**Electric press unit with force measurement**

**Who needs it**
- Builders of assembly stations press in bearings, bushes and pins. They want each joint's force and travel recorded, without hydraulics.
- They buy through our dealers, who also fit and service the unit.

**Performance**
- Press force 25 kN, stroke 180 mm.
- Continuous force at least 5.5 kN. Unloaded approach at least 125 mm/s.
- Tools up to 10 kg, also hanging. They must not drop when power fails.
- Five million pressings, each with its last 5 mm at full force.
- No damage if the ram runs into either end of travel at full speed.
- Force signal within 1 per cent of full scale.

**Size and mass**
- Retracted, without cables: 650 mm long, 225 wide, 105 high.
- At most 25 kg with any separate electronics.

**Must fit**
- Press frame: 65 mm pilot bore, four M10 bolts on a 68 mm square.
- Tools: 16 mm shank, M12 x 1.5 behind it.
- Existing controller: 230 V, 15 A peak, resolver and thermistor inputs, size 3A motor plug, 24 V sensor supply, 0 to 10 V force input.

**Surroundings and service**
- Indoors, 10 to 40 °C, with oil mist and dust.
- Wiring to EN 60204-1; the motor's earth connects first.
- Dealers must change the motor in the press without recalibrating force, and regrease the force-carrying parts without dismantling.

**Business**
- 400 units a year.
- Factory cost at most €4,500.
- We are a small precision machine shop. Part-specific tooling is limited to €40,000 in all, and two fitters do the assembly.

The designer's answer:

## What 25 kN asks of the drive

With a 10 mm lead and a screw efficiency of 0.8, 25 kN needs 25,000 × 0.010 / (2π × 0.8) = 50 N m at the nut. A bought frameless motor, 56 mm across, gives 3.3 N m at 13 A and, unloaded, 14,800 rpm on 230 V. At 0.9 gear efficiency the reduction must exceed 50 / (3.3 × 0.9) = 16.8. An approach of 125 mm/s needs 750 rpm at the nut, so it must stay below 19.7. I take 17.57.

The other cases are a hanging tool without power, a full-speed run into a stop, and the screw's 50 N m trying to turn the ram.

## Fitting 180 mm of stroke into 650 mm

| Choice | Taken | Rejected, and why |
|---|---|---|
| Layout | Motor beside the screw, 94 mm between axes | In line: about 300 for motor and gearbox, 50 for bearings, 180 stroke, 66 nut and 120 ahead of the frame make 716 mm |
| Link between axes | Three spur gears | Two gears: see below. Belt: needs a tensioner in a sealed head, and its stretch lies between resolver and ram |
| Screw | 30 x 10 planetary roller screw, 100 kN static | 40 x 10 ball screw: its standard nut flange is 93 mm, leaving 6 mm a side in 105 |
| Force sensing | Gauged ring in the fixed head | Cell behind the tool: its cable flexes 180 mm every cycle |
| Head castings | Sand cast | Die casting uses up the tooling budget; milling from solid turns most of the block into chips, against the €4,500 aim |

The frame bolts rule out two gears. Their holes come within 42.6 mm of the ram axis. With 5 mm of wall and 1 mm of clearance, a gear there can have about 69 mm pitch diameter. Motor and housing need some 77 mm between axes, so the motor's gear would be 85 mm. Two planetary stages of 4.33 would then give only 18.8 × 69 / 85 = 15.3, short of 16.8. An idler solves it: 31, 17 and 29 teeth of module 2 span 48 + 46 = 94 mm.

## From motor to nut

Two planetary stages share one 60-tooth ring of module 0.7. Suns of 18 teeth give 4.33 a stage, and the offset gears multiply the total by 29/31.

- **Second-stage planets:** 58 N m over three pins at 13.65 mm is 1.4 kN each. Two needle cages, 2.3 kN static apiece, give a factor of 3.3.
- **Offset gears:** 58 N m at 31 mm is 1.9 kN. On a 20 mm face the idler's tooth bending is 1,900 / (20 × 2 × 0.30) = 158 MPa, which calls for case-hardened teeth.
- **Idler pin:** both meshes push it the same way, 3.8 kN in all, so it is held in case and cover.

## Keeping stray force out of the measurement

The nut turns and the screw is the ram. Twelve M4 screws join the nut to a sleeve. A roller thrust bearing takes the press force; a taper roller bearing centres the sleeve and takes the pull. Both are preloaded against a rib of the load ring, so the preload does not cross its gauged waist.

The waist is 72 outside and 69 inside: 25,000 / 332 mm² = 75 MPa. Two gauges lie along the ram and two across, 21 mm from the clamped collar. At 10 V they give 4 to 5 mV, which an amplifier in a separate box raises for the controller.

The output gear drives the sleeve through a sliding spline and floats between two wave washers, so little thrust bypasses the ring.

## The force path

| Place | Working at 25 kN | Result |
|---|---|---|
| Extended ram, 28 mm rod, 240 mm free | π²EI / 4L², if the bush holds it rigidly | buckles near 270 kN; less if the bush gives, but far above 25 |
| Twelve M4 | 25,000 / (12 × 8.78) | 237 MPa |
| Sleeve at its thread relief, 37.8 / 31.6 | 25,000 / 338 | 74 MPa |
| Thrust bearing, 83 kN dynamic | (83 / 25)^(10/3) | 55 million turns; 2.5 million needed |
| Four M8, flange to case | 25,000 / (4 × 36.6) | 171 MPa |
| Four M10, case to frame | 25,000 / (4 × 58) | 108 MPa |

Five million cycles make notches matter, so the sleeve's bearing shoulder has a 1 mm undercut radius. Its thread relief and the load ring's waist are still drawn with square corners and need radii too. These stresses are static; the fatigue of sleeve, load ring, preloaded screws and gears is to be worked out before release.

## Stopping the ram turning, and stopping it at all

A crosshead on the screw's tail carries two track rollers in hardened rails. At 32.6 mm radius each takes 50 / (2 × 0.0326) = 770 N.

Polyurethane rings stand 3 mm behind home and 4 mm beyond the stroke. I estimate 47 J at full speed, taken in 3.5 mm at about 35 kN; this must be tested. The rear ring pushes on the end cap, whose four M6 tie rods then see 35,000 / (4 × 20.1) = 435 MPa, so they are class 12.9. The controller finds home by creeping onto this ring. There is no limit switch.

The screw's thread must never reach the guide land. The land therefore sits at the tip of a long bronze nose inside the bellows, where only the ground rod runs.

## Pieces, materials and processes

| Pieces | Material | Process, and what it asks |
|---|---|---|
| Gear case, gear cover | aluminium A356 | Sand cast, 1° draft; dowel and idler-pin holes in one set-up on each piece |
| Amplifier box, lid | aluminium A356 | Sand cast, 1.5° draft, faced rims |
| Sensor flange | ductile iron | Sand cast; its 7 mm web takes the front buffer |
| Screw housing, motor case | aluminium 6063-T6 | Extruded; long features run through |
| Offset gears, suns, planets | case-hardening steel 16MnCr5 | Hobbed, the output gear's inner spline shaped; hardened; room for the hob |
| Sleeve, load ring, carriers, barrel, ram end, rotor shaft | alloy steel 42CrMo4 | Turned; the sleeve's spline hobbed, the barrel's ring gear shaped; bearing seats on the shafts ground |
| Guide rails, end cap | alloy steel 42CrMo4 | Milled; rail flanks hardened and ground |
| Crosshead; adapter, coupling ring | steel C45 | Milled; turned |
| Guide bush | phosphor bronze | Turned |
| Motor shields; motor cover | aluminium 6061-T6; 5052-H32 | Turned; laser cut |
| Gaskets | card; rubber NBR | Die cut |
| Amplifier board | FR4 | Etched and populated |

Roller screw, motor elements, resolver, bearings, bellows, connectors and fasteners are bought. A round cap and two clamps are supplied loose.

## Leads that stay still

The sensor lead runs through an open slot in the case neck, a hole in the flange and a channel in the housing to a socket in the end cap. The motor connector's earth contact stands 2.5 mm ahead of the phases. The motor is turned 48°, which keeps its connector within the height of the gear case.

## Building and servicing it

1. Fit the gears in the case, then gasket and cover.
2. Assemble and preload sleeve, load ring and nut on the bench, and slide them in as a cartridge.
3. Add sensor flange, screw, housing, end cap, ram end and bellows.
4. Fit the second planetary stage, then the motor with the first.
5. Calibrate against a reference cell and close the amplifier box.

A knurled ring with left-hand and right-hand threads holds the motor unit. Undoing it leaves gear case and load ring untouched. Grease reaches the thrust bearings through a nipple, and the nut through a plug with the ram at home. The guide has a plug too, used with the ram out: the housing behind the crosshead is then empty, and a flexible nozzle reaches both rails. Facing the motor, this plug could be reached only with the motor unit off, so it sits on the housing's far side. Its 10 mm hole lies 18 mm below the ram axis and leaves 6 mm of wall to the sensor lead's channel.

## Check against the brief

| Target | Verdict |
|---|---|
| 25 kN | To be tested: 26 kN calculated, a margin of 5 per cent that rests on the efficiencies |
| 180 mm stroke | Met: 180 between software limits, 187 between buffers |
| 5.5 kN continuous | To be tested: 0.8 N m lasting gives 6.3 kN, if the closed motor case sheds the heat at 40 °C |
| 125 mm/s | To be tested: 140 mm/s from the motor's no-load speed, less what the drag of gears and screw takes |
| 10 kg tool held without power | Not met: there is no brake, only drag, and a screw of 0.8 efficiency can run back |
| Five million pressings | To be tested: the thrust bearing suffices, the screw's life needs proving |
| Full-speed end stop | To be tested |
| Signal within 1 per cent | To be tested |
| 650 x 225 x 105 mm | Met without the brake, whose room is to be checked: 573 x 201 x 94, connectors included |
| 25 kg | Met without the brake: 22 kg estimated from volumes |
| Frame and tool fits | Met: 65 h7 pilot, M10 on 68; 16 H8 bore, M12 x 1.5 |
| Controller | Met for the motor: 230 V, 13 A peak, size 3A connector; its 7 V resolver and PTC thermistor are to be checked against the inputs; the 24 V amplifier's output is to be tested; no output for the brake |
| 10 to 40 °C, oil mist, dust | To be tested: bellows, scraper and filter fitted |
| EN 60204-1 | Earth-first met; the rest to be tested |
| Motor change, greasing | Met for motor, screw, guide and thrust bearings; not met for the gears, which carry the force too: gear case and gearbox each need a grease way |
| €4,500, €40,000 tooling | Not costed: parts, labour, casting patterns and extrusion dies are to be priced before release |
| 400 a year, two fitters | Not shown: the hours per unit are to be worked out |

The missing brake and the narrow force margin are the weak spots. The margin stays open: if the press test falls short, 30 teeth on both outer offset gears, with the idler pin 1 mm nearer the motor, give 28 kN and, before drag, 131 mm/s. Nor do I accept a tool that can fall on a hand. Before release the head needs a spring-applied brake that holds the ram without power, also while the motor is changed. The controller lists no output to release it, so the station must do so, and only while the motor holds the ram. The model still lacks this brake: its place on the gear case's side of the coupling, its torque and its wiring are to be worked out.

design.py (build123d, millimetres) builds the pieces and their assembly, and ends with product, the parts list, where each made piece names the folder of its shop programs. Its other words: bodies: what moves as one, the first standing still; joins: how the copies of a body hold; joints: a tree, each at 0 in the pose drawn; stops: copies that meet at the end of a range; couples: gears, screws, belts and cables; springs: their two ends; cables: drawn only; order: each copy with the way it comes from, and how far; show: about six seconds of the product at work; stands: false if it is held, hung or bolted down; mounted: what a wall, door or bench holds; beside: lies by the product; carries: the load of its use; yearly: how many are made in a year; spec: the ratings, loads, sizes and flows of such a product; drives: what moves each axis; tools: tool points with their payload; unit: two parts of one bought reducer or screw; tolerances: datums, sizes and fits that matter, by piece. Part 1 of 3:

FILE: design.py
"""Electric press spindle, 25 kN x 180 mm: a brushless motor drives a roller nut through two planetary stages and an offset gear; the screw is the ram."""

import math

from build123d import *


# Each piece has z along the ram, x away from the motor and y up. A station (..._AT) is measured along the ram from the joint of the gear case.
# A turned outline is a list of steps from z = 0: (diameter, length) or (diameter, length, chamfer). A groove is (diameter, from z, width).

# Axes
AXIS_HEIGHT = 47
MOTOR_X = -94
MOTOR_TURN = 48  # the connector leans away from the screw housing
STROKE, HOMING, OVERTRAVEL = 180, 3, 4  # the buffers stand so far behind home and beyond the stroke
LEAD = 10
PRESS_FORCE = 25000
MOTOR_RPM = 14800  # without load: 0.254 N m/A gives 227 V of back EMF there

# Shop standards
DRAFT = 1
LEAD_IN = 0.5
EDGE_BREAK = 0.4  # on cut edges that a hand meets
PITCH = {3: 0.5, 4: 0.7, 5: 0.8, 6: 1, 8: 1.25, 10: 1.5}
CLEARANCE_HOLE = {3: 3.4, 4: 4.5, 5: 5.5, 6: 6.6, 8: 9, 10: 11}
COUNTERBORE = {4: 8, 5: 10, 6: 11, 8: 14}
SCREW_HEAD = {3: (5.5, 2.5), 4: (7, 3), 5: (8.5, 4), 6: (10, 5), 8: (13, 6)}  # ISO 4762: head, key
TAP_RUN_OUT = 3  # pitches drilled beyond a thread
FINE_PITCH = 1.5
PRESS = 0.02  # interference of pins, and of bearing seats from 40 up, m5
SEAT = 0.01  # interference of smaller bearing seats, k5, and of needle cups, N6
DOWEL_SLOT = (0.02, 2)  # the second dowel of a pair stands in a slot that points at the first: so much wider and longer than the dowel
PIN_POSITION = 0.03  # the zone of the pin holes of gear case and cover, which each piece gets in one set-up
RUNNING_PLAY = 0.02  # of bores in which needles run or a bearing floats, F6 or G6
DRIVE_FIT = 0.07  # interference of the guide bush and the rear shield, u7
PILOT_PLAY = 0.08  # of the pilots at both ends of the barrel, and of the front shield in the motor case, d8
WAVE_SQUEEZE = 0.4  # wave washers are drawn so far into their seats; free, they are 1 higher than their room
BEARINGS = {"6001": (12, 28, 8), "6002": (15, 32, 9), "6003": (17, 35, 10), "6005": (25, 47, 12), "6804": (20, 32, 7), "6810": (50, 65, 7)}
NEEDLE, NEEDLE_CUP = 1.5, 0.5

# Offset gear
GEAR_MODULE, INPUT_TEETH, IDLER_TEETH, OUTPUT_TEETH = 2, 31, 17, 29
IDLER_X = -GEAR_MODULE * (IDLER_TEETH + OUTPUT_TEETH) / 2
GEAR_FACE, GEAR_AT, GEAR_BACKLASH = 20, 2, 0.12
SPLINE_MODULE, SPLINE_TEETH, SPLINE_PLAY = 0.7, 52, 0.08  # involute spline
INPUT_HEX = 14
OUTPUT_GEAR_AT, INPUT_GEAR_AT, IDLER_AT = -7, -32, 1.6
OUTPUT_GEAR_OUTSIDE = [(50 + PRESS, 7), (52.5, 2, 0.3), (GEAR_MODULE * (OUTPUT_TEETH + 2), GEAR_FACE), (52.5, 2.5, 0.3), (50 + PRESS, 7)]
OUTPUT_GEAR_INSIDE = [(35.2, 38.5)]
INPUT_GEAR_OUTSIDE = [(23, 20), (25 + SEAT, 12, 0.3), (31, 2, 0.3), (GEAR_MODULE * (INPUT_TEETH + 2), GEAR_FACE), (31, 2.5, 0.3), (25 + SEAT, 12)]
INPUT_GEAR_INSIDE = [(INPUT_HEX, 24), (18, 44.5)]
IDLER_FACE = 21.2
IDLER_OUTSIDE = [(GEAR_MODULE * (IDLER_TEETH + 2), IDLER_FACE)]
IDLER_INSIDE = [(16 - SEAT, IDLER_FACE, 0.3)]
IDLER_PIN, IDLER_PIN_AT, IDLER_PIN_HOLE = (12, 50), -14, 15
IDLER_SEAT = IDLER_PIN[0] + 0.05  # in the cover, which the dowels locate; under load the pin bears there too
IDLER_WASHER = (12.1, 24, 1.5)
IDLER_NEEDLES = (12, 16, 10)  # HK1210

# Gear case and cover
CASE_NEAR, CASE_FAR, CASE_HEIGHT, CASE_CORNER, CASE_EDGE = -137, 59, 94, 10, 1.5
CASE_DEPTH, COVER_DEPTH = 30, 50
GASKET, GASKET_SHEET = 0.5, 0.6  # squeezed, and free
NECK_AT = -107
NECK_WIDTH, NECK_HEIGHT, NECK_CORNER, NECK_PAD, NECK_BLEND = 92, 91, 13, 64, 3  # where its draft begins, at the joint
PAD_HEIGHT, PAD_BLEND = 10, 2
OVAL_D, OVAL_LENGTH, OVAL_TIP = 56, 88, 15
ADAPTER_SCREWS = [(0, 36), (0, -36)]
ADAPTER_PILOT, FLANGE_PILOT = 45, 82
NECK_BORE = [(FLANGE_PILOT, 11, 0.3), (76.5, 74, 0.3), (60, 12.5, 0), (65, 9.5)]
INPUT_BORE = [(ADAPTER_PILOT, 5.5), (41, 22.5, 0), (47, 12)]
FLANGE_SCREWS_NEAR, FLANGE_SCREWS_FAR = [(-35, 32), (-35, -32)], [(35, 32), (35, -32)]
CASE_SCREWS = [(51, 37), (51, -37), (-58, 37), (-58, -37)]
COVER_SCREWS = [(-127, 37), (-127, -37)]
CASE_DOWELS, CASE_DOWEL = [(48, 0), (-113, -37)], (6, 16)
SCREW_SINK, COVER_THREAD, DOWEL_HOLE, M8_THREAD = 7, 14, 9, 20
GEAR_ROOM_D, IDLER_ROOM_D, GEAR_ROOM_DEPTH, GEAR_ROOM_BLEND = 70, 48, 24, 8
MOUNT_PILOT, MOUNT_PILOT_HEIGHT = 65, 4  # machine face: pilot 65 h7
MOUNT_SQUARE, MOUNT_THREAD = 68, 20  # machine face: four M10 pass through the cover into the case, and take the press force
MOUNT_HOLES = [(i * MOUNT_SQUARE / 2, j * MOUNT_SQUARE / 2) for i, j in ((1, 1), (-1, 1), (-1, -1), (1, -1))]
COVER_RAM_BORE = [(65, 9.5), (48, 2.5, 0), (40, 18)]  # from the floor of the gear room
COVER_INPUT_BORE = [(47, 14.5)]
GEAR_WAVE = 2.5  # working height of the wave washers; the output gear floats between two, so its spline passes no thrust
COVER_HOLE, COVER_HOLE_PLACE = (2, 3), (26.5, 22)  # in the top face: diameter and depth; x and z

# Roller nut and its sleeve
SCREW_D, SCREW_CREST, SCREW_ROOM = 30, 30.8, 31.6  # pitch diameter, outside of the thread, and the bores that it passes
NUT_AT, NUT_D, NUT_LENGTH = -146, 60, 66
NUT_FLANGE_Z, NUT_FLANGE_D, NUT_FLANGE = 15, 76, 10
NUT_BOLT_CIRCLE, NUT_BOLTS, NUT_THREAD = 68, 12, 11.5
NUT_RECESS, NUT_RECESS_LENGTH, NUT_BORE = 52, 14, 49.2  # the nut's thread is drawn at its crests, the rollers' at their roots
ROLLERS, ROLLER_CIRCLE, ROLLER_AT = 9, 40, 3.2
ROLLER_OUTSIDE = [(4.96, 3.8, 0.2), (9, 7, 0.2), (9.14, 38, 0), (9, 7, 0.2), (4.96, 3.8, 0.2)]
ROLLER_RING, ROLLER_GEAR = (32, 51.9, 3.7), (49.1, NUT_RECESS, 7)
ROLLER_CLIP, ROLLER_CLIP_Z = (48, 54, 1.2), (1.9, 62.9)
SLEEVE_AT = NUT_AT + NUT_FLANGE_Z + NUT_FLANGE
SLEEVE_THREAD, SPLINE_D, SPLINE_LENGTH = 40, SPLINE_MODULE * (SPLINE_TEETH + 2), 30  # M40 x 1.5
SLEEVE_OUTSIDE = [(NUT_FLANGE_D, 15), (67, 33), (50, 3), (40 + PRESS, 44, 0.3), (SLEEVE_THREAD, 15, 1), (SPLINE_D, 40, 0.7)]
SLEEVE_INSIDE = [(NUT_D, 41.5), (SCREW_ROOM, 108.5)]
SLEEVE_THREAD_RELIEF, SLEEVE_RELIEF = (37.8, 95, 3), (34.4, 110, 10)  # run-outs for the threading tool and the hob
SLEEVE_SHOULDER = sum(step[1] for step in SLEEVE_OUTSIDE[:3])
SLEEVE_UNDERCUT = (1, 0.2, 2.5, 15)  # DIN 509 E 1 x 0.2 at the bearings' shoulder: radius, depth, width, degrees of its run-out

# Thrust bearings and load cell. Both bearings and their nut grip the rib of the load ring, so their preload of 2 kN stays there, and only the ram's force passes the waist.
LOAD_RING_AT, COLLAR, COLLAR_NIP = -104, 8, 0.04  # the sensor flange's spigot is faced to nip the collar against the neck's shoulder
LOAD_RING_OUTSIDE = [(FLANGE_PILOT - 0.04, COLLAR, 0.3), (76, 63)]
LOAD_RING_INSIDE = [(69, 37, 0.3), (68 + RUNNING_PLAY, 16, 0.3), (60, 2, 0), (44, 6), (68.5, 10)]  # the preloaded cup swells without spreading the waist
LOAD_RING_WAIST = (72, COLLAR, 28)  # 75 MPa at 25 kN
CUP_AT, PRESS_BEARING_AT, BEARING_NUT_AT = -51, -43, -24
TAPER_BORE, TAPER_OD, TAPER_WIDTH, TAPER_CUP, TAPER_CORNER = 40, 68, 19, 14.5, 1  # 32008 X: centres the nut and takes the pull
TAPER_ROLLERS, TAPER_ANGLE, TAPER_LEAN, TAPER_APEX, TAPER_REACH = 21, 14.2, 12.7, -112.7, 124.2
PRESS_WASHER, PRESS_SHAFT_WASHER, PRESS_ROLLER, PRESS_ROLLERS = (42, 68, 5), (40, 68, 5), 9, 14  # 81208: takes the press force
BEARING_NUT, BEARING_NUT_SLOT = (SLEEVE_THREAD, 58, 11), (6, 2.5)  # KMK 8, with a locking insert
GAUGES, GAUGE = 4, (6, 4, 0.3)  # along the grid, across it, thick
GAUGE_Z, GAUGE_PAD = 29, -2  # the gauges lie where the collar's twist does not bend the waist; the lead is soldered at their rear end
LEAD_R, LEAD_TURN, LEAD_SLOT = 44.5, 29, (6, 33)  # the lead lies in an open slot of the neck, and passes a hole of the flange
RING_PIN, RING_PIN_TOP, RING_PIN_SLOT = (3, 8), 44, (3.1, 9)  # clocks the ring

# Greasing, from the side away from the motor. At home the nut's nipple faces a plug in the sensor flange; a nipple in the neck feeds both thrust bearings through the ring's rib.
NUT_NIPPLE, NUT_NIPPLE_HEAD, NUT_NIPPLE_SEAT, NUT_GREASE_WAY = (4, 4), (6, 2), (6.5, 2.5), 2
NIPPLE = (6, 5.5, 7, 3, 6.5)  # DIN 71412 A: thread, its length, hexagon, its height, bead
NIPPLE_AT, NIPPLE_X, GREASE_WAY = -46, 45.3, 3
PLUG_THREAD, PLUG_PITCH, PLUG_LENGTH, PLUG_HEAD, PLUG_SLOT, PLUG_SEAT = 10, 1, 8, (16, 3), (2, 1.5), 17
FLANGE_PLUG_X, FLANGE_PLUG_SINK = 47, 5

# Buffers. The rotor at full speed sends 47 J to the ram; a ring takes that in 3.5 mm, at about 35 kN.
BUFFER, BUFFER_SEAT = (34, 50, 10), (50.2, 1)

# Sensor flange
FLANGE_AT, FLANGE_COLLAR = -155, 9
FLANGE_LENGTH = NECK_AT - FLANGE_AT
FLANGE_FLARE, FLANGE_SPIGOT = 10, LOAD_RING_AT - NECK_AT + COLLAR_NIP
FLANGE_BORE = [(*BUFFER_SEAT, 0), (34, 7), (63, 10.5), (77, 32.5 + COLLAR_NIP, 0.3)]
FLANGE_SINK, TIE_THREAD = 8.5, 14

# Screw housing and guide
HOUSING_AT = -384
HOUSING_LENGTH = FLANGE_AT - HOUSING_AT
HOUSING_NEAR, HOUSING_HEIGHT, HOUSING_CORNER, HOUSING_BEVEL = -44, 90, 10, 0.8
HOUSING_FAR = 54
FLUTE_D, FLUTE_EDGE, FLUTE_LIP = 15, -29.5, 4  # the flutes clear the heads of the flange screws
TUNNEL_D = 56
SIDE_VOIDS, SIDE_VOID = [(38, 35), (38, -35)], (21, 10, 4.5)
TIE_RODS = [(i * 21, j * 34) for i, j in ((1, 1), (-1, 1), (-1, -1), (1, -1))]
HOUSING_DOWELS, HOUSING_DOWEL = [(42, -17), (-36, 0)], (5, 16)
SOCKET_X, CABLE_WAY, CABLE_WAY_END = 42, 14, (40, 17)  # the way spans from the socket to the lead's hole, and keeps clear of the flange screw's open counterbore
PLUG_Z, PLUG_Y, PLUG_SINK = 23, -18, 4  # the way in to grease the guide with the ram out; it passes below the cable way
RAIL, RAIL_Y, RAIL_LENGTH, RAIL_LEAD_IN = (30, 14), 27, HOUSING_LENGTH - 1, 1
TRACK, RAIL_PLAY, RAIL_LIP = (16.1, 11.5), 0.4, 2.2  # the rail's groove; its seat in the profile
RAIL_SCREW_X, RAIL_SCREW_Z, SUNK_HEAD = -11.5, 22, 9  # a countersunk M4 holds each rail's rear end
RAIL_DOWEL = (3, 16)  # holds its front end in the flange
RAIL_PAD = 2 * RAIL_SCREW_Z  # the rail's back bears on its seat only round the screw; ahead of that it is relieved, so that the dowel finds its hole
END_CAP, END_CAP_BEVEL = 6, 1
END_CAP_CORNERS, END_CAP_ROUND, END_CAP_SINK = [(-41, 20), (-27, 44), (32, 44), (52, 18)], 6, 3
VENT, VENT_HOLE, VENT_FILTER, VENT_SEAT = (0, -33), 4, (8, 3), (8.1, 3)  # the housing breathes as the screw leaves it
TIE_AT, TIE_LENGTH, TIE_NUT, TIE_NUT_SINK = -393, 250, (10, 6, 5.2), 15
CROSSHEAD_LENGTH, CROSSHEAD_D, CROSSHEAD_HEIGHT, CROSSHEAD_ARM, CROSSHEAD_BORE = 20, 50, 53, 15, 20
CROSS_PIN = (8, 45)  # takes the screw's torque, and its pull at the front buffer
FRONT_BUFFER_AT = FLANGE_AT + BUFFER_SEAT[1] - BUFFER[2]
CROSSHEAD_AT = FRONT_BUFFER_AT - OVERTRAVEL - STROKE - CROSSHEAD_LENGTH
REAR_BUFFER_AT = CROSSHEAD_AT - HOMING - BUFFER[2]
END_SPIGOT_D, END_SPIGOT = TUNNEL_D - 0.6, REAR_BUFFER_AT + BUFFER_SEAT[1] - HOUSING_AT  # locates the cap and stiffens it behind the buffer
TRACK_ROLLER, TRACK_STUD, STUD_SHANK = (16, 11), (6, 16, 11, 0.6), 8  # KR16: a plain shank in 6 H7, then M6

# Ram. The screw's thread ends where the rollers last need it; from there on it is a ground rod, and only the rod reaches the bush's land and the scraper.
ROD_D, ROD_PLAY, ROD_END_AT = 28, 0.04, 128  # f7
THREAD_END_AT = NUT_AT + ROLLER_AT + sum(step[1] for step in ROLLER_OUTSIDE[:3]) + HOMING
SCREW_OUTSIDE = [(CROSSHEAD_BORE - 0.02, CROSSHEAD_LENGTH), (SCREW_CREST, THREAD_END_AT - CROSSHEAD_AT - CROSSHEAD_LENGTH, 0.8), (ROD_D - ROD_PLAY, ROD_END_AT - THREAD_END_AT)]
RAM_STUD, RAM_STUD_LENGTH, ROD_THREAD = 20, 22, 25  # M20 x 1.5
RAM_D, BUSH_NOSE, CUFF_D = 32, 36, 43
RAM_END_AT = ROD_END_AT - RAM_STUD_LENGTH
RAM_END_OUTSIDE, RAM_END_RELIEF = [(RAM_STUD, RAM_STUD_LENGTH, 1), (RAM_D, 43, 1)], (17.8, RAM_STUD_LENGTH - 3, 3)
TOOL_BORE, TOOL_THREAD = (16, 34), (12, 19)  # tool face: bore 16 H8 and M12 x 1.5
TOOL_SCREW_Z = 39  # the tool screw's tip catches a groove in the tool's shank
BUSH_AT = GASKET + GEAR_ROOM_DEPTH + 10
BUSH_OUTSIDE = [(46, 2, 0.3), (40 + DRIVE_FIT, 18), (BUSH_NOSE, 64.5)]  # its nose reaches into the bellows
SCRAPER = (ROD_D, 33, 4)
BUSH_INSIDE = [(SCREW_ROOM, 62.5), (ROD_D, 18), (*SCRAPER[1:], 0.3)]  # room for the thread, the land, the scraper's seat
BELLOWS_AT, BELLOWS_LENGTH, BELLOWS_D, BELLOWS_WALL, FOLDS = 68, 60, 59, 0.8, 13
FOLD_PITCH = BELLOWS_LENGTH / FOLDS
BELLOWS_BORE, BELLOWS_VENT, BELLOWS_VENTS = BUSH_NOSE + 1, 2, [(-4, -24), (4, -24)]  # the vents lie underneath, in the first fold
CUFF_LENGTH, BAND = 9, (CUFF_D - 0.3, CUFF_D + 1.2, 5)
REAR_CUFF, FRONT_CUFF = (BUSH_NOSE - 0.4, CUFF_D, CUFF_LENGTH), (RAM_D - 1, CUFF_D, CUFF_LENGTH)
CUFF_AT = (BELLOWS_AT - CUFF_LENGTH, BELLOWS_AT + BELLOWS_LENGTH)

# Planetary gearbox
PLANET_MODULE, SUN_TEETH, PLANET_TEETH, RING_TEETH = 0.7, 18, 21, 60
STAGE = 1 + RING_TEETH / SUN_TEETH
PLANETS, PLANET_BACKLASH, PLANET_PLAY = 3, 0.06, 0.4
PLANET_R, PLANET_D = PLANET_MODULE * (SUN_TEETH + PLANET_TEETH) / 2, PLANET_MODULE * (PLANET_TEETH + 2)
PLANET_FACE, PLANET_PIN, PLANET_NEEDLES = 9.6, (5, 16), (5, 9, 9)  # first stage: 0.3 kN a planet on one HK0509
WIDE_FACE, WIDE_PIN, WIDE_NEEDLES = 16.4, (6, 24), (6, 9, 8)  # second stage: 1.3 kN a planet on two cages K6 x 9 x 8, which run in its ground bore
PLANET_OUTSIDE, PLANET_INSIDE = [(PLANET_D, PLANET_FACE, 0.2)], [(PLANET_NEEDLES[1] - SEAT, PLANET_FACE, 0.3)]
WIDE_OUTSIDE, WIDE_INSIDE = [(PLANET_D, WIDE_FACE, 0.2)], [(WIDE_NEEDLES[1] + RUNNING_PLAY, WIDE_FACE, 0.3)]
SUN_HEX, SUN_SHANK = 8, 7
SUN_OUTSIDE = [(9.6, SUN_SHANK, 0.6), (PLANET_MODULE * (SUN_TEETH + 2), WIDE_FACE, 0.2)]
CAGE_D, FIRST_CAGE, SECOND_CAGE, SUN_ROOM = 40, PLANET_PIN[1], WIDE_PIN[1], 15.5  # a cage is as long as its pins
WINDOW_SPAN, WINDOW_CORNER, WINDOW_FLOOR = 23, 3.4, 3
FIRST_CARRIER_AT, FIRST_CAGE_Z, SECOND_CARRIER_AT = -124.5, 7.4, -100.5
FIRST_WINDOW, SECOND_WINDOW = (FIRST_CAGE_Z + FIRST_CAGE / 2, PLANET_FACE + PLANET_PLAY), (SECOND_CAGE / 2, WIDE_FACE + PLANET_PLAY)  # its middle, its width
FIRST_CARRIER_OUTSIDE = [(20 + SEAT, 7), (22, 0.4, 0), (CAGE_D, FIRST_CAGE, 0.3), (15, 4, 0.3)]
FIRST_CARRIER_INSIDE = [(SUN_ROOM, FIRST_WINDOW[0] + FIRST_WINDOW[1] / 2), (SUN_HEX, SUN_SHANK, 0)]
SECOND_CARRIER_OUTSIDE = [(CAGE_D, SECOND_CAGE, 0.3), (21, 16.5, 0.3), (17 + SEAT, 46, 1)]
SECOND_CARRIER_BORE = [(SUN_ROOM, SECOND_WINDOW[0] + SECOND_WINDOW[1] / 2)]
SHANK_GROOVE, SHANK_HEX_LENGTH = (16.2, 60.5, 1.1), 19  # DIN 471
SHAFT_CLIP, BORE_CLIP = (1, 3.8, 2.3, 1.7, 3.3), (1.5, 5.4, 3.4, 2.5, 6.8)  # DIN 471, DIN 472: thickness, lug, width, plier hole, gap
CARRIER_SHIM = (15.1, 21, 0.5)  # chosen at assembly for 0.1 to 0.2 of end play
BARREL_AT, COUPLING_AT, ADAPTER_AT = -128, -82, -76
COUPLING_THREAD, NOSE_THREAD, BARREL_PILOT = 50, 46, 44  # M50 x 1.5 and M46 x 1
NOSE_PILOT = 47  # centres the motor and the first carrier on the ring gear
BARREL_OUTSIDE = [(52, 45), (COUPLING_THREAD, 13, 1)]
BARREL_INSIDE = [(NOSE_PILOT, 6.5, 0.3), (NOSE_THREAD, 7.5, 0.4), (PLANET_MODULE * (RING_TEETH - 2), 34, 0), (BARREL_PILOT, 10, 0.3)]
BARREL_RELIEF, BARREL_THREAD_RELIEF = (47.8, 45, 3), (46.4, 12, 2)
BARREL_LOCK_Z, LOCK_TURN = 4.8, 90 + MOTOR_TURN  # the lock screw bears in the relief of the motor's nose
DOG_PIN, DOG_Z, DOG_TOP = (4, 10), 3, 24
DOG_SLOTS, DOG_SLOT = 8, (4.1, 5.5)  # the barrel goes on in whichever pair turns the connector away from the screw housing
COUPLING_OUTSIDE, COUPLING_INSIDE = [(56, 24)], [(COUPLING_THREAD, 24, 1)]
COUPLING_RELIEF, COUPLING_LOCK_Z, COUPLING_LOCK_TURN = (50.4, 9, 4), 16, 165
ADAPTER_FLANGE_Z, ADAPTER_FLANGE = 19, 17
ADAPTER_OUTSIDE = [(BARREL_PILOT - PILOT_PLAY, 6), (COUPLING_THREAD, 13, 1), (90, ADAPTER_FLANGE, 0), (ADAPTER_PILOT - 0.02, 5)]
ADAPTER_INSIDE = [(24, 14), (30, 2, 0), (35, 25)]
ADAPTER_RELIEF, ADAPTER_GROOVE = (47.8, 16, 3), (37, 36, 1.6)  # DIN 472
ADAPTER_BEARING_AT = -60

# Motor
MOTOR_SIDE, MOTOR_BEVEL, MOTOR_SCREW_SQUARE, MOTOR_THREAD = 63, 5, 49, 11
MOTOR_SCREWS = [(i * MOTOR_SCREW_SQUARE / 2, j * MOTOR_SCREW_SQUARE / 2) for i, j in ((1, 1), (-1, 1), (-1, -1), (1, -1))]
MOTOR_CASE_AT, MOTOR_CASE_LENGTH, MOTOR_COVER = -379, 240, 3
STATOR_D, STATOR_BORE, STATOR_LENGTH, STATOR_AT, STATOR_SLOTS = 56, 30, 90, -276, 9
MOTOR_CASE_BORE = [(STATOR_D, 32), (53, 71, 0), (STATOR_D, 137)]
END_WINDING = (33, 51, 14)
MAGNET_D, MAGNET_BORE, POLES = 29, 18, 6
FRONT_SHIELD_AT, FRONT_PLATE_Z, FRONT_PLATE = -147, 8, 4
FRONT_SHIELD_OUTSIDE = [(STATOR_D - PILOT_PLAY, FRONT_PLATE_Z), (84, FRONT_PLATE, 0), (51, 7, 0.3), (NOSE_PILOT - PILOT_PLAY, 3, 0.3), (NOSE_THREAD, 9, 0.6)]
FRONT_SHIELD_INSIDE = [(32, 10), (28, 12.5, 0), (32, 7, 0.3), (41, 1.5, 0)]
NOSE_RELIEF = (44, 22, 3.5)
REAR_SHIELD_OUTSIDE = [(STATOR_D + DRIVE_FIT, 32)]
REAR_SHIELD_INSIDE = [(37, 20), (23, 2.6, 0), (28 + RUNNING_PLAY, 9.4)]  # the bearing still floats when the shield is pressed in
RESOLVER_LEAD, RESOLVER_LEAD_HOLE, EARTH_SCREW, EARTH_THREAD = (0, 17.5), (4, 13), (-15, 15), 7
EARTH_TAG, EARTH_WASHER = 0.5, (3.2, 7, 0.6)  # a conical spring washer DIN 6796, pressed flat, keeps the tag tight
RESOLVER_AT, RESOLVER_STATOR, RESOLVER_ROTOR = -375, (22, 36.96, 16), (10.03, 21, 16)  # size 15
ROTOR_AT, REAR_BEARING_AT, FRONT_BEARING_AT, ROTOR_WAVE = -376, -355, -146, 1.4
ROTOR_OUTSIDE = [(10, 17), (12 + SEAT, 12, 0.3), (16, 67), (22, 4), (MAGNET_BORE - 0.04, 130), (15 + SEAT, 10, 0.3), (14, 15)]
ROTOR_SOCKET, ROTOR_CHIP_ROOM = 9, 12
CONNECTOR_AT, CONNECTOR_WINDOW, WINDOW_ROUND, CONNECTOR_SCREW_SPAN = -319, 22, 3.5, 30  # size 3A bulkhead cut-out
CONNECTOR_FLANGE, CONNECTOR_BODY, INSERT = (28, 40, 3), (25, 18), (21, 24, 6)
POWER_PITCH, SIGNAL_PITCH, SIGNAL_ROW = 5.5, 2.5, 3.5  # phases and signals lie 7 apart, with the earth between them
TOWER, INSERT_WELL = (4.4, 6), 7
POWER_CONTACT, EARTH_CONTACT, SIGNAL_CONTACT = (2.4, -3, 20), (2.4, -3, 22.5), (1, -6, 20)  # diameter, from z, to z: the earth makes first, and no tail is bare
LEVER_SHEET, LEVER_PIVOT, LEVER_REACH, LEVER_TAB = 1, 10, 25, (12, 35)
SOCKET_D, SOCKET_LENGTH, SOCKET_THREAD, SOCKET_TAIL = 16, 12, 12, 8  # round socket, M12 x 1
SOCKET_INSERT, SOCKET_CIRCLE, LEAD_PLUG, LEAD_PLUG_DEPTH = 9, 5, (5.5, 8), 5

# Amplifier box
BOX_PLACE = (107.5, -197)
BOX_LENGTH, BOX_WIDTH, BOX_HEIGHT, BOX_CORNER, BOX_DRAFT = 190, 75, 43, 5, 1.5
LID_HEIGHT, LID_GAP, LID_GASKET = 14, 0.8, 1
BOX_WALL, BOX_POST, BOX_BLEND, BOX_FLOOR_BLEND = 5, (13, 23), 3.5, 2
LID_SCREWS = [(i * 88.5, j * 31) for i, j in ((1, 1), (-1, 1), (-1, -1), (1, -1))]
BOX_FIXINGS = [(x, math.copysign(21, y)) for x, y in LID_SCREWS]
BOX_FOOT_HOLE, LID_THREAD, LID_SINK, FIXING_SINK = (6, 20), 10, 6, 20
BOX_PANEL = (164, 42, 0.8)  # sunk in the base
BOX_SOCKET_SPOTS = [(7.5, 13), (-7.5, 34)]  # sensor and controller, 26 apart for their coupling rings
BOARD, BOARD_Z, BOARD_BOSS, BOARD_THREAD = (120, 56, 1.6), 12, 9, 6
BOARD_HOLES = [(i * 55, j * 22) for i, j in ((1, 1), (-1, 1), (-1, -1), (1, -1))]
HEADERS = {"sensor": (44, 9), "controller": (44, -9)}
HEADER, HEADER_PLUG = (5.75, 12.4, 7), (4.1, 10.6, 7.5)  # controller: XH, 4 ways
SENSOR_HEADER, SENSOR_PLUG = (4.5, 9.9, 6), (3.2, 8.6, 6.8)  # PH, 4 ways

# Loose pieces
ROUND_CAP_PLACE = (4, -248)
ROUND_CAP_OUTSIDE, ROUND_CAP_RECESS = [(37, 6)], (32, 2)
CLAMP_PLACES = [(-182, -160, 20), (-165, -170, 5)]
CLAMP, CLAMP_TOE = (12, 24, 8), (6, 4)

UP, DOWN = (Align.CENTER, Align.CENTER, Align.MIN), (Align.CENTER, Align.CENTER, Align.MAX)


# Sketches and features that many pieces share


def length_of(steps):
    return sum(step[1] for step in steps)


def contour(steps, inside=False, start=0):
    """The corners (diameter, z) of a stepped shaft or bore, with a lead-in on each edge that stands out."""
    points, z, way = [], start, -1 if inside else 1
    for k, (d, length, *edge) in enumerate(steps):
        lead = edge[0] if edge else LEAD_IN
        before, after = (lead if not 0 <= n < len(steps) or way * (d - steps[n][0]) > 2 * lead else 0 for n in (k - 1, k + 1))
        points += [(d - 2 * way * before, z), (d, z + before)] if before else [(d, z)]
        z += length
        points += [(d, z - after), (d - 2 * way * after, z)] if after else [(d, z)]
    return points


def on_axis(points):
    """A half section through corners (diameter, z), to revolve about z."""
    return Face(Wire.make_polygon([(d / 2, 0, z) for d, z in points]))


def turned(outside, inside=None):
    return on_axis(contour(outside) + (contour(inside, True)[::-1] if inside else [(0, length_of(outside)), (0, 0)]))


def bored(steps, start=0, blind=False):
    """The half section of a stepped bore; a blind one ends square."""
    points = contour(steps, True, start)
    end = points[-1][1]
    return on_axis([(0, start), *(points[:-2] + [(steps[-1][0], end)] if blind else points), (0, end)])


def groove(size, to_d):
    d, z, width = size
    return on_axis([(d, z), (to_d, z), (to_d, z + width), (d, z + width)])


def undercut(d, z, size):
    """The corners (diameter, z) of an undercut, from its root at a shoulder that looks toward +z to where it runs out on the seat."""
    _, depth, width, angle = size
    return [(d - 2 * depth, z), (d - 2 * depth, z + width - depth / math.tan(math.radians(angle))), (d, z + width)]


def along_z(x, y=0):
    return Axis((x, y, 0), (0, 0, 1))


def polar(radius, angle):
    return radius * math.cos(math.radians(angle)), radius * math.sin(math.radians(angle))


def bolt_circle(d, count, offset=0):
    return [polar(d / 2, 360 * (k + offset) / count) for k in range(count)]


def front(z, spots):
    """Places on a face that looks toward +z."""
    return [Pos(x, y, z) for x, y in spots]


def back(z, spots):
    """Places on a face that looks toward -z."""
    return [Pos(x, y, z) * Rot(180, 0, 0) for x, y in spots]


def radial(radius, angle, z):
    """A place on a round face, looking outward."""
    return Rot(0, 0, angle) * Pos(radius, 0, z) * Rot(0, 90, 0)


def drilled(d, depth):
    Cylinder(d / 2, depth, align=DOWN, mode=Mode.SUBTRACT)


def countersunk(d):
    Cone(0, d / 2, d / 2, align=DOWN, mode=Mode.SUBTRACT)


def tapped(d, depth):
    drilled(d, depth)
    drilled(d - PITCH[d], depth + TAP_RUN_OUT * PITCH[d])


def counterbored(d, sink, depth):
    drilled(COUNTERBORE[d], sink)
    drilled(CLEARANCE_HOLE[d], depth)


def rim(piece, z):
    """The outer edges of the widest flat face at that height."""
    faces = piece.faces().filter_by(Plane.XY).filter_by(lambda face: abs(face.center().Z - z) < 0.01)
    return faces.sort_by(SortBy.AREA)[-1].outer_wire().edges()


def dowel_slot(dowels, d, z=0):
    """The slot for the second of two dowels; it takes up the scatter of their distance, and its flanks stop the turn about the first."""
    (x0, y0), (x1, y1) = dowels
    with BuildSketch(Plane.XY.offset(z)) as slot:
        with Locations((x1, y1)):
            SlotOverall(d + DOWEL_SLOT[1], d + DOWEL_SLOT[0], rotation=math.degrees(math.atan2(y1 - y0, x1 - x0)))
    return slot.sketch


def tooth_flank(module, teeth, backlash, root, tip):
    """(radius, degrees from the tooth's middle) from root to tip; involute, 20 degrees."""
    pressure = math.radians(20)
    base = module * teeth / 2 * math.cos(pressure)
    involute = lambda a: math.tan(a) - a
    half = (math.pi / 2 - backlash / module) / teeth + involute(pressure)
    first, last = (math.sqrt((r / base) ** 2 - 1) for r in (max(root, base), tip))
    radii = [base * math.hypot(1, first + (last - first) * k / 4) for k in range(5)]
    return [(root, math.degrees(half))] * (root < base) + [(r, math.degrees(half - involute(math.acos(min(base / r, 1))))) for r in radii]


def toothed(module, teeth, backlash, z=0, internal=False):
    """A gear's outline with a tooth on +x; for an internal gear, the room inside it."""
    below, above = (0.95, 1.25) if internal else (1.25, 1)
    root, tip = module * (teeth / 2 - below), module * (teeth / 2 + above)
    flank, step, edges = tooth_flank(module, teeth, -backlash if internal else backlash, root, tip), 360 / teeth, []
    at = lambda r, angle: Vector(*polar(r, angle), z)
    for k in range(teeth):
        for side in (-1, 1):
            points = [at(r, k * step + side * angle) for r, angle in flank]
            edges += [Edge.make_line(*points[:2])] * (len(points) > 5) + [Edge.make_spline(points[-5:])]
        edges.append(Edge.make_three_point_arc(*(at(tip, k * step + side * flank[-1][1]) for side in (-1, 0, 1))))
        edges.append(Edge.make_three_point_arc(*(at(root, k * step + angle) for angle in (flank[0][1], step / 2, step - flank[0][1]))))
    return Face(Wire(edges))


def tooth_gaps(module, teeth, backlash, z=0):
    """What the hob takes out of a blank."""
    return Face(Wire.make_circle(module * (teeth / 2 + 2), Plane.XY.offset(z)), [toothed(module, teeth, backlash, z).outer_wire()])


def hexagon(across_flats, z=0):
    with BuildSketch(Plane.XY.offset(z)) as sketch:
        RegularPolygon(across_flats / 2, 6, major_radius=False)
    return sketch.sketch


def rounded(x0, x1, height, corner, z=0):
    with BuildSketch(Plane.XY.offset(z)) as sketch:
        with Locations(((x0 + x1) / 2, 0)):
            if corner:
                RectangleRounded(x1 - x0, height, corner)
            else:
                Rectangle(x1 - x0, height)
    return sketch.sketch


def slope(depth, draft=DRAFT):
    return depth * math.tan(math.radians(draft))


# Gear case and cover


def case_outline(z=0):
    return rounded(CASE_NEAR, CASE_FAR, CASE_HEIGHT, CASE_CORNER, z)


def oval(x=0, z=0, d=OVAL_D, length=OVAL_LENGTH, flat=OVAL_TIP):
    """Flat tips, and flanks that touch a round middle; its usual sizes are those of the adapter's two-bolt flange."""
    tip = Vector(flat / 2, length / 2)
    angle = math.degrees(math.atan2(tip.Y, tip.X) - math.acos(d / 2 / tip.length))
    u, v = polar(d / 2, angle)
    with BuildSketch(Plane.XY.offset(z)) as sketch:
        with BuildLine():
            for s in (1, -1):
                ThreePointArc((x + s * u, -s * v), (x + s * d / 2, 0), (x + s * u, s * v))
                Polyline((x + s * u, s * v), (x + s * tip.X, s * tip.Y), (x - s * tip.X, s * tip.Y), (x - s * u, s * v))
        make_face()
    return sketch.sketch


def gear_room(z=0):
    with BuildSketch(Plane.XY.offset(z)) as sketch:
        with Locations((0, 0), (MOTOR_X, 0)):
            Circle(GEAR_ROOM_D / 2)
        with Locations((IDLER_X, 0)):
            Circle(IDLER_ROOM_D / 2)
        fillet([v for v in sketch.vertices() if abs(v.Y) > 1], GEAR_ROOM_BLEND)
    return sketch.sketch


def case_body(joint=0, neck_end=0, pad=0):
    """The casting without its bores; the arguments are stock on the machined faces."""
    with BuildPart() as neck:
        extrude(rounded(-NECK_WIDTH / 2, NECK_WIDTH / 2, NECK_HEIGHT, NECK_CORNER), NECK_AT - neck_end, taper=DRAFT)
        foot = NECK_WIDTH + 2 * NECK_BLEND
        extrude(rounded(-foot / 2, foot / 2, foot, NECK_CORNER + NECK_BLEND), -CASE_DEPTH)
        fillet(neck.faces().filter_by(Plane.XY).sort_by(Axis.Z)[1].inner_wires()[0].edges(), NECK_BLEND)
        extrude(case_outline(), NECK_AT - neck_end, taper=DRAFT, mode=Mode.INTERSECT)
    with BuildPart() as boss:
        extrude(oval(MOTOR_X, -CASE_DEPTH), -PAD_HEIGHT - pad, taper=DRAFT)
        extrude(offset(oval(MOTOR_X), PAD_BLEND + 0.1, mode=Mode.PRIVATE), -CASE_DEPTH)
        fillet(boss.faces().filter_by(Plane.XY).sort_by(Axis.Z)[1].inner_wires()[0].edges(), PAD_BLEND)
    with BuildPart() as case:
        extrude(case_outline(), -CASE_DEPTH, taper=DRAFT)
        fillet(case.edges().group_by(Axis.Z)[0], CASE_EDGE)
        add(neck.part)
        extrude(rounded(-NECK_PAD / 2, NECK_PAD / 2, CASE_HEIGHT, 0), NECK_AT - neck_end, taper=DRAFT)
        add(boss.part)
        if joint:
            extrude(case_outline(), joint, taper=DRAFT)
    return case.part


NECK_SLOTS = [(*LEAD_SLOT, LEAD_TURN), (*RING_PIN_SLOT, -LEAD_TURN)]
NECK_NIPPLE = radial(NIPPLE_X, 0, NIPPLE_AT)
COVER_HOLE_FACE = Pos(COVER_HOLE_PLACE[0], 0) * radial(CASE_HEIGHT / 2, 90, COVER_HOLE_PLACE[1])


def make_gear_case():
    with BuildPart() as case:
        add(case_body())
        revolve(bored(NECK_BORE, NECK_AT), Axis.Z, mode=Mode.SUBTRACT)
        revolve(Pos(MOTOR_X, 0) * bored(INPUT_BORE, -CASE_DEPTH - PAD_HEIGHT), along_z(MOTOR_X), mode=Mode.SUBTRACT)
        with Locations(*back(NECK_AT, FLANGE_SCREWS_NEAR + FLANGE_SCREWS_FAR), *back(-CASE_DEPTH - PAD_HEIGHT, [(MOTOR_X + x, y) for x, y in ADAPTER_SCREWS])):
            tapped(8, M8_THREAD)
        with Locations(*back(-CASE_DEPTH - NECK_BLEND, CASE_SCREWS)):
            counterbored(6, SCREW_SINK + NECK_BLEND, CASE_DEPTH + NECK_BLEND)
        with Locations(*front(0, COVER_SCREWS)):
            tapped(6, COVER_THREAD)
        with Locations(*front(0, MOUNT_HOLES)):
            tapped(10, MOUNT_THREAD)
        with Locations(*front(0, CASE_DOWELS)):
            drilled(CASE_DOWEL[0] - PRESS, DOWEL_HOLE)
        with Locations((IDLER_X, 0)):
            drilled(IDLER_PIN[0] - PRESS, IDLER_PIN_HOLE)
        for wide, deep, turn in NECK_SLOTS:
            with BuildSketch(Plane.XY.offset(NECK_AT)):
                with Locations(Rot(0, 0, turn) * Pos(LEAD_R - wide, 0)):
                    SlotCenterToCenter(2 * wide, wide)
            extrude(amount=deep, mode=Mode.SUBTRACT)
        with Locations(NECK_NIPPLE):
            drilled(NIPPLE[0], NIPPLE_X / 2)
    return case.part


def make_gear_cover():
    with BuildPart() as cover:
        extrude(case_outline(), COVER_DEPTH, taper=DRAFT)
        chamfer(cover.edges().group_by(Axis.Z)[-1], CASE_EDGE)
        revolve(Pos(0, 0, COVER_DEPTH - 1) * turned([(MOUNT_PILOT, MOUNT_PILOT_HEIGHT + 1)]), Axis.Z)
        extrude(gear_room(), GEAR_ROOM_DEPTH, mode=Mode.SUBTRACT)
        revolve(bored(COVER_RAM_BORE, GEAR_ROOM_DEPTH), Axis.Z, mode=Mode.SUBTRACT)
        revolve(Pos(MOTOR_X, 0) * bored(COVER_INPUT_BORE, GEAR_ROOM_DEPTH, blind=True), along_z(MOTOR_X), mode=Mode.SUBTRACT)
        with Locations(*back(GEAR_ROOM_DEPTH, [(IDLER_X, 0)])):
            drilled(IDLER_SEAT, IDLER_PIN_HOLE)
        with Locations(*back(0, CASE_SCREWS)):
            tapped(6, COVER_THREAD)
        extrude(dowel_slot(CASE_DOWELS, CASE_DOWEL[0]), DOWEL_HOLE, mode=Mode.SUBTRACT)
        chamfer(cover.edges(Select.LAST).group_by(Axis.Z)[0], LEAD_IN)
        with Locations(*back(0, CASE_DOWELS[:1])):
            drilled(CASE_DOWEL[0], DOWEL_HOLE)
        with Locations(*front(COVER_DEPTH, COVER_SCREWS)):
            counterbored(6, SCREW_SINK, COVER_DEPTH)
            countersunk(COUNTERBORE[6] + 2 * EDGE_BREAK)
        with Locations(*front(COVER_DEPTH, MOUNT_HOLES)):
            drilled(CLEARANCE_HOLE[10], COVER_DEPTH)
            countersunk(CLEARANCE_HOLE[10] + 2 * EDGE_BREAK)
        with Locations(COVER_HOLE_FACE):
            drilled(*COVER_HOLE)
    return cover.part


def make_case_gasket():
    with BuildPart() as gasket:
        extrude(case_outline(), GASKET_SHEET)
        extrude(gear_room(), GASKET_SHEET, mode=Mode.SUBTRACT)
        with Locations(*CASE_SCREWS, *COVER_SCREWS, *CASE_DOWELS):
            Hole(CLEARANCE_HOLE[6] / 2)
        with Locations(*MOUNT_HOLES):
            Hole(CLEARANCE_HOLE[10] / 2)
    return gasket.part


# Offset gear


def make_output_gear():
    with BuildPart() as gear:
        revolve(turned(OUTPUT_GEAR_OUTSIDE, OUTPUT_GEAR_INSIDE), Axis.Z)
        extrude(tooth_gaps(GEAR_MODULE, OUTPUT_TEETH, GEAR_BACKLASH, GEAR_AT - OUTPUT_GEAR_AT), GEAR_FACE, (0, 0, 1), mode=Mode.SUBTRACT)
        extrude(toothed(SPLINE_MODULE, SPLINE_TEETH, SPLINE_PLAY, internal=True), length_of(OUTPUT_GEAR_OUTSIDE), (0, 0, 1), mode=Mode.SUBTRACT)
    return gear.part


def make_idler_gear():
    with BuildPart() as gear:
        revolve(turned(IDLER_OUTSIDE, IDLER_INSIDE), Axis.Z)
        extrude(tooth_gaps(GEAR_MODULE, IDLER_TEETH, GEAR_BACKLASH), IDLER_FACE, (0, 0, 1), mode=Mode.SUBTRACT)
    return gear.part


def make_input_gear():
    with BuildPart() as gear:
        revolve(turned(INPUT_GEAR_OUTSIDE, INPUT_GEAR_INSIDE), Axis.Z)
        extrude(tooth_gaps(GEAR_MODULE, INPUT_TEETH, GEAR_BACKLASH, GEAR_AT - INPUT_GEAR_AT), GEAR_FACE, (0, 0, 1), mode=Mode.SUBTRACT)
        extrude(hexagon(INPUT_HEX), INPUT_GEAR_INSIDE[0][1], mode=Mode.SUBTRACT)
    return gear.part


# Nut cartridge and load cell


NUT_SCREWS = bolt_circle(NUT_BOLT_CIRCLE, NUT_BOLTS, 0.5)
RING_PIN_SEAT = radial(RING_PIN_TOP, -LEAD_TURN, COLLAR / 2)
RING_GREASE_HOLE = radial(LOAD_RING_OUTSIDE[1][0] / 2, 0, NIPPLE_AT - LOAD_RING_AT)
FLANGE_PLUG_FACE = radial(FLANGE_PLUG_X, 0, SLEEVE_AT - NUT_FLANGE / 2 - FLANGE_AT)
RAIL_DOWELS = [(side * RAIL_SCREW_X, side * (RAIL_Y + RAIL[1] / 2)) for side in (1, -1)]


def make_nut_sleeve():
    root, *run_out = undercut(SLEEVE_OUTSIDE[3][0], SLEEVE_SHOULDER, SLEEVE_UNDERCUT)
    with BuildPart() as sleeve:
        revolve(turned(SLEEVE_OUTSIDE, SLEEVE_INSIDE), Axis.Z)
        revolve(on_axis([root, *run_out, (SLEEVE_OUTSIDE[3][0], SLEEVE_SHOULDER)]), Axis.Z, mode=Mode.SUBTRACT)
        shoulder = sleeve.edges().filter_by(GeomType.CIRCLE).filter_by_position(Axis.Z, SLEEVE_SHOULDER - 0.01, SLEEVE_SHOULDER + 0.01)
        fillet(shoulder.sort_by(SortBy.RADIUS)[0], SLEEVE_UNDERCUT[0])
        for relief in (SLEEVE_THREAD_RELIEF, SLEEVE_RELIEF):
            revolve(groove(relief, NUT_D), Axis.Z, mode=Mode.SUBTRACT)
        extrude(tooth_gaps(SPLINE_MODULE, SPLINE_TEETH, SPLINE_PLAY, length_of(SLEEVE_OUTSIDE) - SPLINE_LENGTH), SPLINE_LENGTH, (0, 0, 1), mode=Mode.SUBTRACT)
        with Locations(*back(0, NUT_SCREWS)):
            tapped(4, NUT_THREAD)
    return sleeve.part


def make_load_ring():
    with BuildPart() as ring:
        revolve(turned(LOAD_RING_OUTSIDE, LOAD_RING_INSIDE), Axis.Z)
        revolve(groove(LOAD_RING_WAIST, FLANGE_PILOT), Axis.Z, mode=Mode.SUBTRACT)
        with Locations(RING_PIN_SEAT):
            drilled(RING_PIN[0] - PRESS, RING_PIN_TOP)
        with Locations(RING_GREASE_HOLE):
            drilled(GREASE_WAY, LOAD_RING_OUTSIDE[1][0] / 2)
    return ring.part


def flange_body(rear=0, spigot=0):
    """The casting without its bores: its draft runs the other way from the neck's, and it flares toward the housing's back. The arguments are stock on the machined faces."""
    rows = [(-rear, FLANGE_FLARE), (FLANGE_COLLAR, FLANGE_FLARE), (FLANGE_LENGTH, 0)] + [(FLANGE_LENGTH + spigot, 0)] * bool(spigot)
    rows = [(z, flare, slope(z - FLANGE_LENGTH - NECK_AT)) for z, flare in rows]
    with BuildPart() as body:
        for z, flare, less in rows:
            with BuildSketch(Plane.XY.offset(z)):
                with Locations((flare / 2, 0)):
                    RectangleRounded(NECK_WIDTH + flare - 2 * less, NECK_HEIGHT - 2 * less, NECK_CORNER - less)
                    Rectangle(NECK_PAD + flare - 2 * less, CASE_HEIGHT - 2 * less)
        loft(ruled=True)
    return body.part

def make_sensor_flange():
    with BuildPart() as flange:
        add(flange_body())
        chamfer(rim(flange, 0), EDGE_BREAK)
        revolve(Pos(0, 0, FLANGE_LENGTH - 1) * turned([(FLANGE_PILOT - 0.03, FLANGE_SPIGOT + 1)]), Axis.Z)
        revolve(bored(FLANGE_BORE), Axis.Z, mode=Mode.SUBTRACT)
        with Locations(*back(0, FLANGE_SCREWS_NEAR)):
            drilled(CLEARANCE_HOLE[8], FLANGE_LENGTH)
        with Locations(*back(0, FLANGE_SCREWS_FAR)):
            counterbored(8, FLANGE_SINK, FLANGE_LENGTH)
        with Locations(*back(0, TIE_RODS)):
            tapped(6, TIE_THREAD)
        with Locations(*back(0, HOUSING_DOWELS)):
            drilled(HOUSING_DOWEL[0] - PRESS, DOWEL_HOLE)
        with Locations(*back(0, RAIL_DOWELS)):
            drilled(RAIL_DOWEL[0], DOWEL_HOLE)
            countersunk(RAIL_DOWEL[0] + 2 * LEAD_IN)
        with Locations(*back(0, [polar(LEAD_R, LEAD_TURN)])):
            drilled(LEAD_SLOT[0], FLANGE_LENGTH)
        with Locations(FLANGE_PLUG_FACE * Pos(0, 0, FLANGE_PLUG_SINK)):
            drilled(PLUG_SEAT, FLANGE_PLUG_SINK)
            drilled(PLUG_THREAD, FLANGE_PLUG_X)
    return flange.part


# Screw housing and guide


def housing_section():
    """The extruded profile: a tunnel for the screw, seats with lips for the guide rails, a cable way in the back."""
    seat, socket = [side + RAIL_PLAY for side in RAIL], Vector(SOCKET_X, 0)
    with BuildSketch() as profile:
        add(rounded(HOUSING_NEAR, HOUSING_FAR, HOUSING_HEIGHT, HOUSING_CORNER))
        for x, y in FLANGE_SCREWS_NEAR:
            outward = Align.MIN if y > 0 else Align.MAX
            with Locations((x, y)):
                Circle(FLUTE_D / 2, mode=Mode.SUBTRACT)
            with Locations((x, y - math.copysign(FLUTE_D / 2, y)), (FLUTE_EDGE, y)):
                Rectangle(2 * FLUTE_D, 2 * FLUTE_D, align=(Align.MAX, outward), mode=Mode.SUBTRACT)
        fillet([v for v in profile.vertices() if abs(v.X - HOUSING_NEAR) < 0.01], FLUTE_LIP)
        fillet([v for v in profile.vertices() if abs(v.X - FLUTE_EDGE) < 0.01], 1)
        Circle(TUNNEL_D / 2, mode=Mode.SUBTRACT)
        Rectangle(seat[0] - 2 * RAIL_LIP, 2 * RAIL_Y, mode=Mode.SUBTRACT)
        with GridLocations(0, 2 * (RAIL_Y + RAIL[1]) - seat[1], 1, 2):
            Rectangle(*seat, mode=Mode.SUBTRACT)
        with Locations(*SIDE_VOIDS):
            RectangleRounded(*SIDE_VOID, mode=Mode.SUBTRACT)
        with Locations(*TIE_RODS):
            Circle(CLEARANCE_HOLE[6] / 2, mode=Mode.SUBTRACT)
        SlotCenterPoint((socket + CABLE_WAY_END) / 2, CABLE_WAY_END, CABLE_WAY, mode=Mode.SUBTRACT)
    return profile.sketch


PLUG_FACE = Pos(HOUSING_FAR, PLUG_Y, PLUG_Z) * Rot(0, 90, 0)
RAIL_SCREWS = [Rot(0, 0, turn) * Pos(RAIL_SCREW_X, 0) * radial(HOUSING_HEIGHT / 2, 90, RAIL_SCREW_Z) for turn in (0, 180)]


def make_screw_housing():
    with BuildPart() as housing:
        extrude(housing_section(), HOUSING_LENGTH)
        chamfer(housing.faces().sort_by(Axis.Z)[-1].outer_wire().edges(), HOUSING_BEVEL)
        chamfer(rim(housing, 0), EDGE_BREAK)
        extrude(dowel_slot(HOUSING_DOWELS, HOUSING_DOWEL[0], HOUSING_LENGTH), -DOWEL_HOLE, mode=Mode.SUBTRACT)
        chamfer(housing.edges(Select.LAST).group_by(Axis.Z)[-1], LEAD_IN)
        with Locations(*front(HOUSING_LENGTH, HOUSING_DOWELS[:1])):
            drilled(HOUSING_DOWEL[0], DOWEL_HOLE)
            countersunk(HOUSING_DOWEL[0] + 2 * LEAD_IN)
        with Locations(*front(HOUSING_LENGTH, TIE_RODS)):
            countersunk(CLEARANCE_HOLE[6] + 2 * LEAD_IN)
        with Locations(*RAIL_SCREWS):
            drilled(CLEARANCE_HOLE[4], RAIL[1])
            countersunk(SUNK_HEAD)
        with Locations(PLUG_FACE):
            drilled(PLUG_SEAT, PLUG_SINK)
            drilled(PLUG_THREAD, HOUSING_FAR)
    return housing.part


def end_cap_outline():
    with BuildSketch() as outline:
        Polygon(*[(x, -y) for x, y in END_CAP_CORNERS], *END_CAP_CORNERS[::-1], align=None)
        fillet(outline.vertices(), END_CAP_ROUND)
    return outline.sketch


def make_end_cap():
    with BuildPart() as cap:
        extrude(end_cap_outline(), END_CAP)
        chamfer(cap.edges().group_by(Axis.Z)[0], END_CAP_BEVEL)
        revolve(Pos(0, 0, END_CAP - 1) * turned([(END_SPIGOT_D, END_SPIGOT + 1)]), Axis.Z)
        with Locations((0, 0, END_CAP + END_SPIGOT)):
            drilled(*BUFFER_SEAT)
        with Locations(*back(0, [VENT])):
            drilled(*VENT_SEAT)
            drilled(VENT_HOLE, END_CAP)
        with Locations(*back(0, TIE_RODS)):
            drilled(TIE_NUT_SINK, END_CAP_SINK)
            drilled(CLEARANCE_HOLE[6], END_CAP)
        with Locations(*back(0, [(SOCKET_X, 0)])):
            drilled(SOCKET_THREAD, END_CAP)
    return cap.part


RAIL_THREAD = Pos(RAIL_SCREW_X, 0) * radial(RAIL[1] / 2, 90, RAIL_SCREW_Z - LEAD_IN)


def track_outline(width, run_out=20):
    """The rail's groove, seen from its open side; it flares at the front, where the track roller enters."""
    flare = 2 * RAIL_LEAD_IN
    half = [(width / 2, -run_out), (width / 2, RAIL_LENGTH - RAIL_LEAD_IN), (width / 2 + flare, RAIL_LENGTH - RAIL_LEAD_IN + flare), (width / 2 + flare, RAIL_LENGTH + run_out)]
    with BuildSketch(Plane.XZ.offset(RAIL[1] / 2)) as outline:
        Polygon(*half, *[(-x, z) for x, z in half[::-1]], align=None)
    return outline.sketch


def make_guide_rail():
    with BuildPart() as rail:
        Box(*RAIL, RAIL_LENGTH, align=UP)
        chamfer(rail.edges().filter_by(Axis.Y).group_by(Axis.Z)[0], RAIL_LEAD_IN)
        extrude(track_outline(TRACK[0]), TRACK[1], (0, 1, 0), mode=Mode.SUBTRACT)
        with Locations((0, RAIL[1] / 2, RAIL_PAD)):
            Box(RAIL[0], RAIL_PLAY, RAIL_LENGTH - RAIL_PAD, align=(Align.CENTER, Align.MAX, Align.MIN), mode=Mode.SUBTRACT)
        with Locations(RAIL_THREAD):
            drilled(4, RAIL[1])
        with Locations((RAIL_SCREW_X, 0, RAIL_LENGTH)):
            drilled(RAIL_DOWEL[0] - PRESS, DOWEL_HOLE)
    return rail.part


def crosshead_outline():
    return oval(d=CROSSHEAD_D, length=CROSSHEAD_HEIGHT, flat=CROSSHEAD_ARM)


ROLLER_SEATS = [radial(CROSSHEAD_HEIGHT / 2, angle, CROSSHEAD_LENGTH / 2) for angle in (90, 270)]
CROSS_PIN_SEAT = radial(CROSSHEAD_D / 2, 0, CROSSHEAD_LENGTH / 2)


def make_crosshead():
    with BuildPart() as head:
        extrude(crosshead_outline(), CROSSHEAD_LENGTH)
        revolve(bored([(CROSSHEAD_BORE, CROSSHEAD_LENGTH)]), Axis.Z, mode=Mode.SUBTRACT)
        with Locations(CROSS_PIN_SEAT):
            Hole((CROSS_PIN[0] - PRESS) / 2)
        with Locations(*ROLLER_SEATS):
            drilled(TRACK_STUD[0], CROSSHEAD_HEIGHT / 2)
    return head.part


# Ram


TOOL_SCREW = radial(RAM_D / 2, 90, TOOL_SCREW_Z)


def make_ram_end():
    thread_end = TOOL_BORE[1] + TOOL_THREAD[1]
    with BuildPart() as end:
        revolve(turned(RAM_END_OUTSIDE), Axis.Z)
        revolve(groove(RAM_END_RELIEF, RAM_D), Axis.Z, mode=Mode.SUBTRACT)
        with Locations((0, 0, length_of(RAM_END_OUTSIDE))):
            drilled(*TOOL_BORE)
            countersunk(TOOL_BORE[0] + 2 * LEAD_IN)
            drilled(TOOL_THREAD[0], thread_end)
            drilled(TOOL_THREAD[0] - FINE_PITCH, thread_end + TAP_RUN_OUT * FINE_PITCH)
        with Locations(TOOL_SCREW):
            drilled(5, RAM_D / 2)
    return end.part


def make_guide_bush():
    with BuildPart() as bush:
        revolve(turned(BUSH_OUTSIDE, BUSH_INSIDE), Axis.Z)
    return bush.part


# Planetary gearbox


def make_sun_gear():
    with BuildPart() as sun:
        revolve(turned(SUN_OUTSIDE), Axis.Z)
        extrude(tooth_gaps(PLANET_MODULE, SUN_TEETH, PLANET_BACKLASH, SUN_SHANK), WIDE_FACE, (0, 0, 1), mode=Mode.SUBTRACT)
        with BuildSketch():
            Circle(SUN_HEX)
            add(hexagon(SUN_HEX + 0.02), mode=Mode.SUBTRACT)
        extrude(amount=SUN_SHANK, mode=Mode.SUBTRACT)
    return sun.part


def planet_gear(outside, inside):
    with BuildPart() as planet:
        revolve(turned(outside, inside), Axis.Z)
        extrude(tooth_gaps(PLANET_MODULE, PLANET_TEETH, PLANET_BACKLASH), length_of(outside), (0, 0, 1), mode=Mode.SUBTRACT)
    return planet.part


def make_planet_gear():
    return planet_gear(PLANET_OUTSIDE, PLANET_INSIDE)


def make_wide_planet_gear():
    return planet_gear(WIDE_OUTSIDE, WIDE_INSIDE)


def cage_windows(middle, width):
    with BuildSketch(*(Plane(radial(WINDOW_FLOOR, 360 * k / PLANETS, middle)) for k in range(PLANETS))) as windows:
        RectangleRounded(width, WINDOW_SPAN, WINDOW_CORNER)
    return windows.sketch.faces()


def make_first_carrier():
    with BuildPart() as carrier:
        revolve(turned(FIRST_CARRIER_OUTSIDE, FIRST_CARRIER_INSIDE), Axis.Z)
        extrude(cage_windows(*FIRST_WINDOW), CAGE_D / 2, mode=Mode.SUBTRACT)
        extrude(hexagon(SUN_HEX), length_of(FIRST_CARRIER_OUTSIDE), mode=Mode.SUBTRACT)
        with PolarLocations(PLANET_R, PLANETS):
            Hole((PLANET_PIN[0] - PRESS) / 2)
    return carrier.part


def make_second_carrier():
    with BuildPart() as carrier:
        revolve(turned(SECOND_CARRIER_OUTSIDE), Axis.Z)
        revolve(bored(SECOND_CARRIER_BORE, blind=True), Axis.Z, mode=Mode.SUBTRACT)
        revolve(groove(SHANK_GROOVE, CAGE_D), Axis.Z, mode=Mode.SUBTRACT)
        extrude(cage_windows(*SECOND_WINDOW), CAGE_D / 2, mode=Mode.SUBTRACT)
        with BuildSketch(Plane.XY.offset(length_of(SECOND_CARRIER_OUTSIDE))):
            Circle(INPUT_HEX)
            add(hexagon(INPUT_HEX - 0.04), mode=Mode.SUBTRACT)
        extrude(amount=-SHANK_HEX_LENGTH, mode=Mode.SUBTRACT)
        with PolarLocations(PLANET_R, PLANETS):
            Hole((WIDE_PIN[0] - PRESS) / 2)
    return carrier.part


BARREL_LOCK = radial(BARREL_OUTSIDE[0][0] / 2, LOCK_TURN, BARREL_LOCK_Z)
COUPLING_LOCK = radial(COUPLING_OUTSIDE[0][0] / 2, COUPLING_LOCK_TURN, COUPLING_LOCK_Z)
DOG_SEATS = [radial(DOG_TOP, angle, DOG_Z) for angle in (90, 270)]
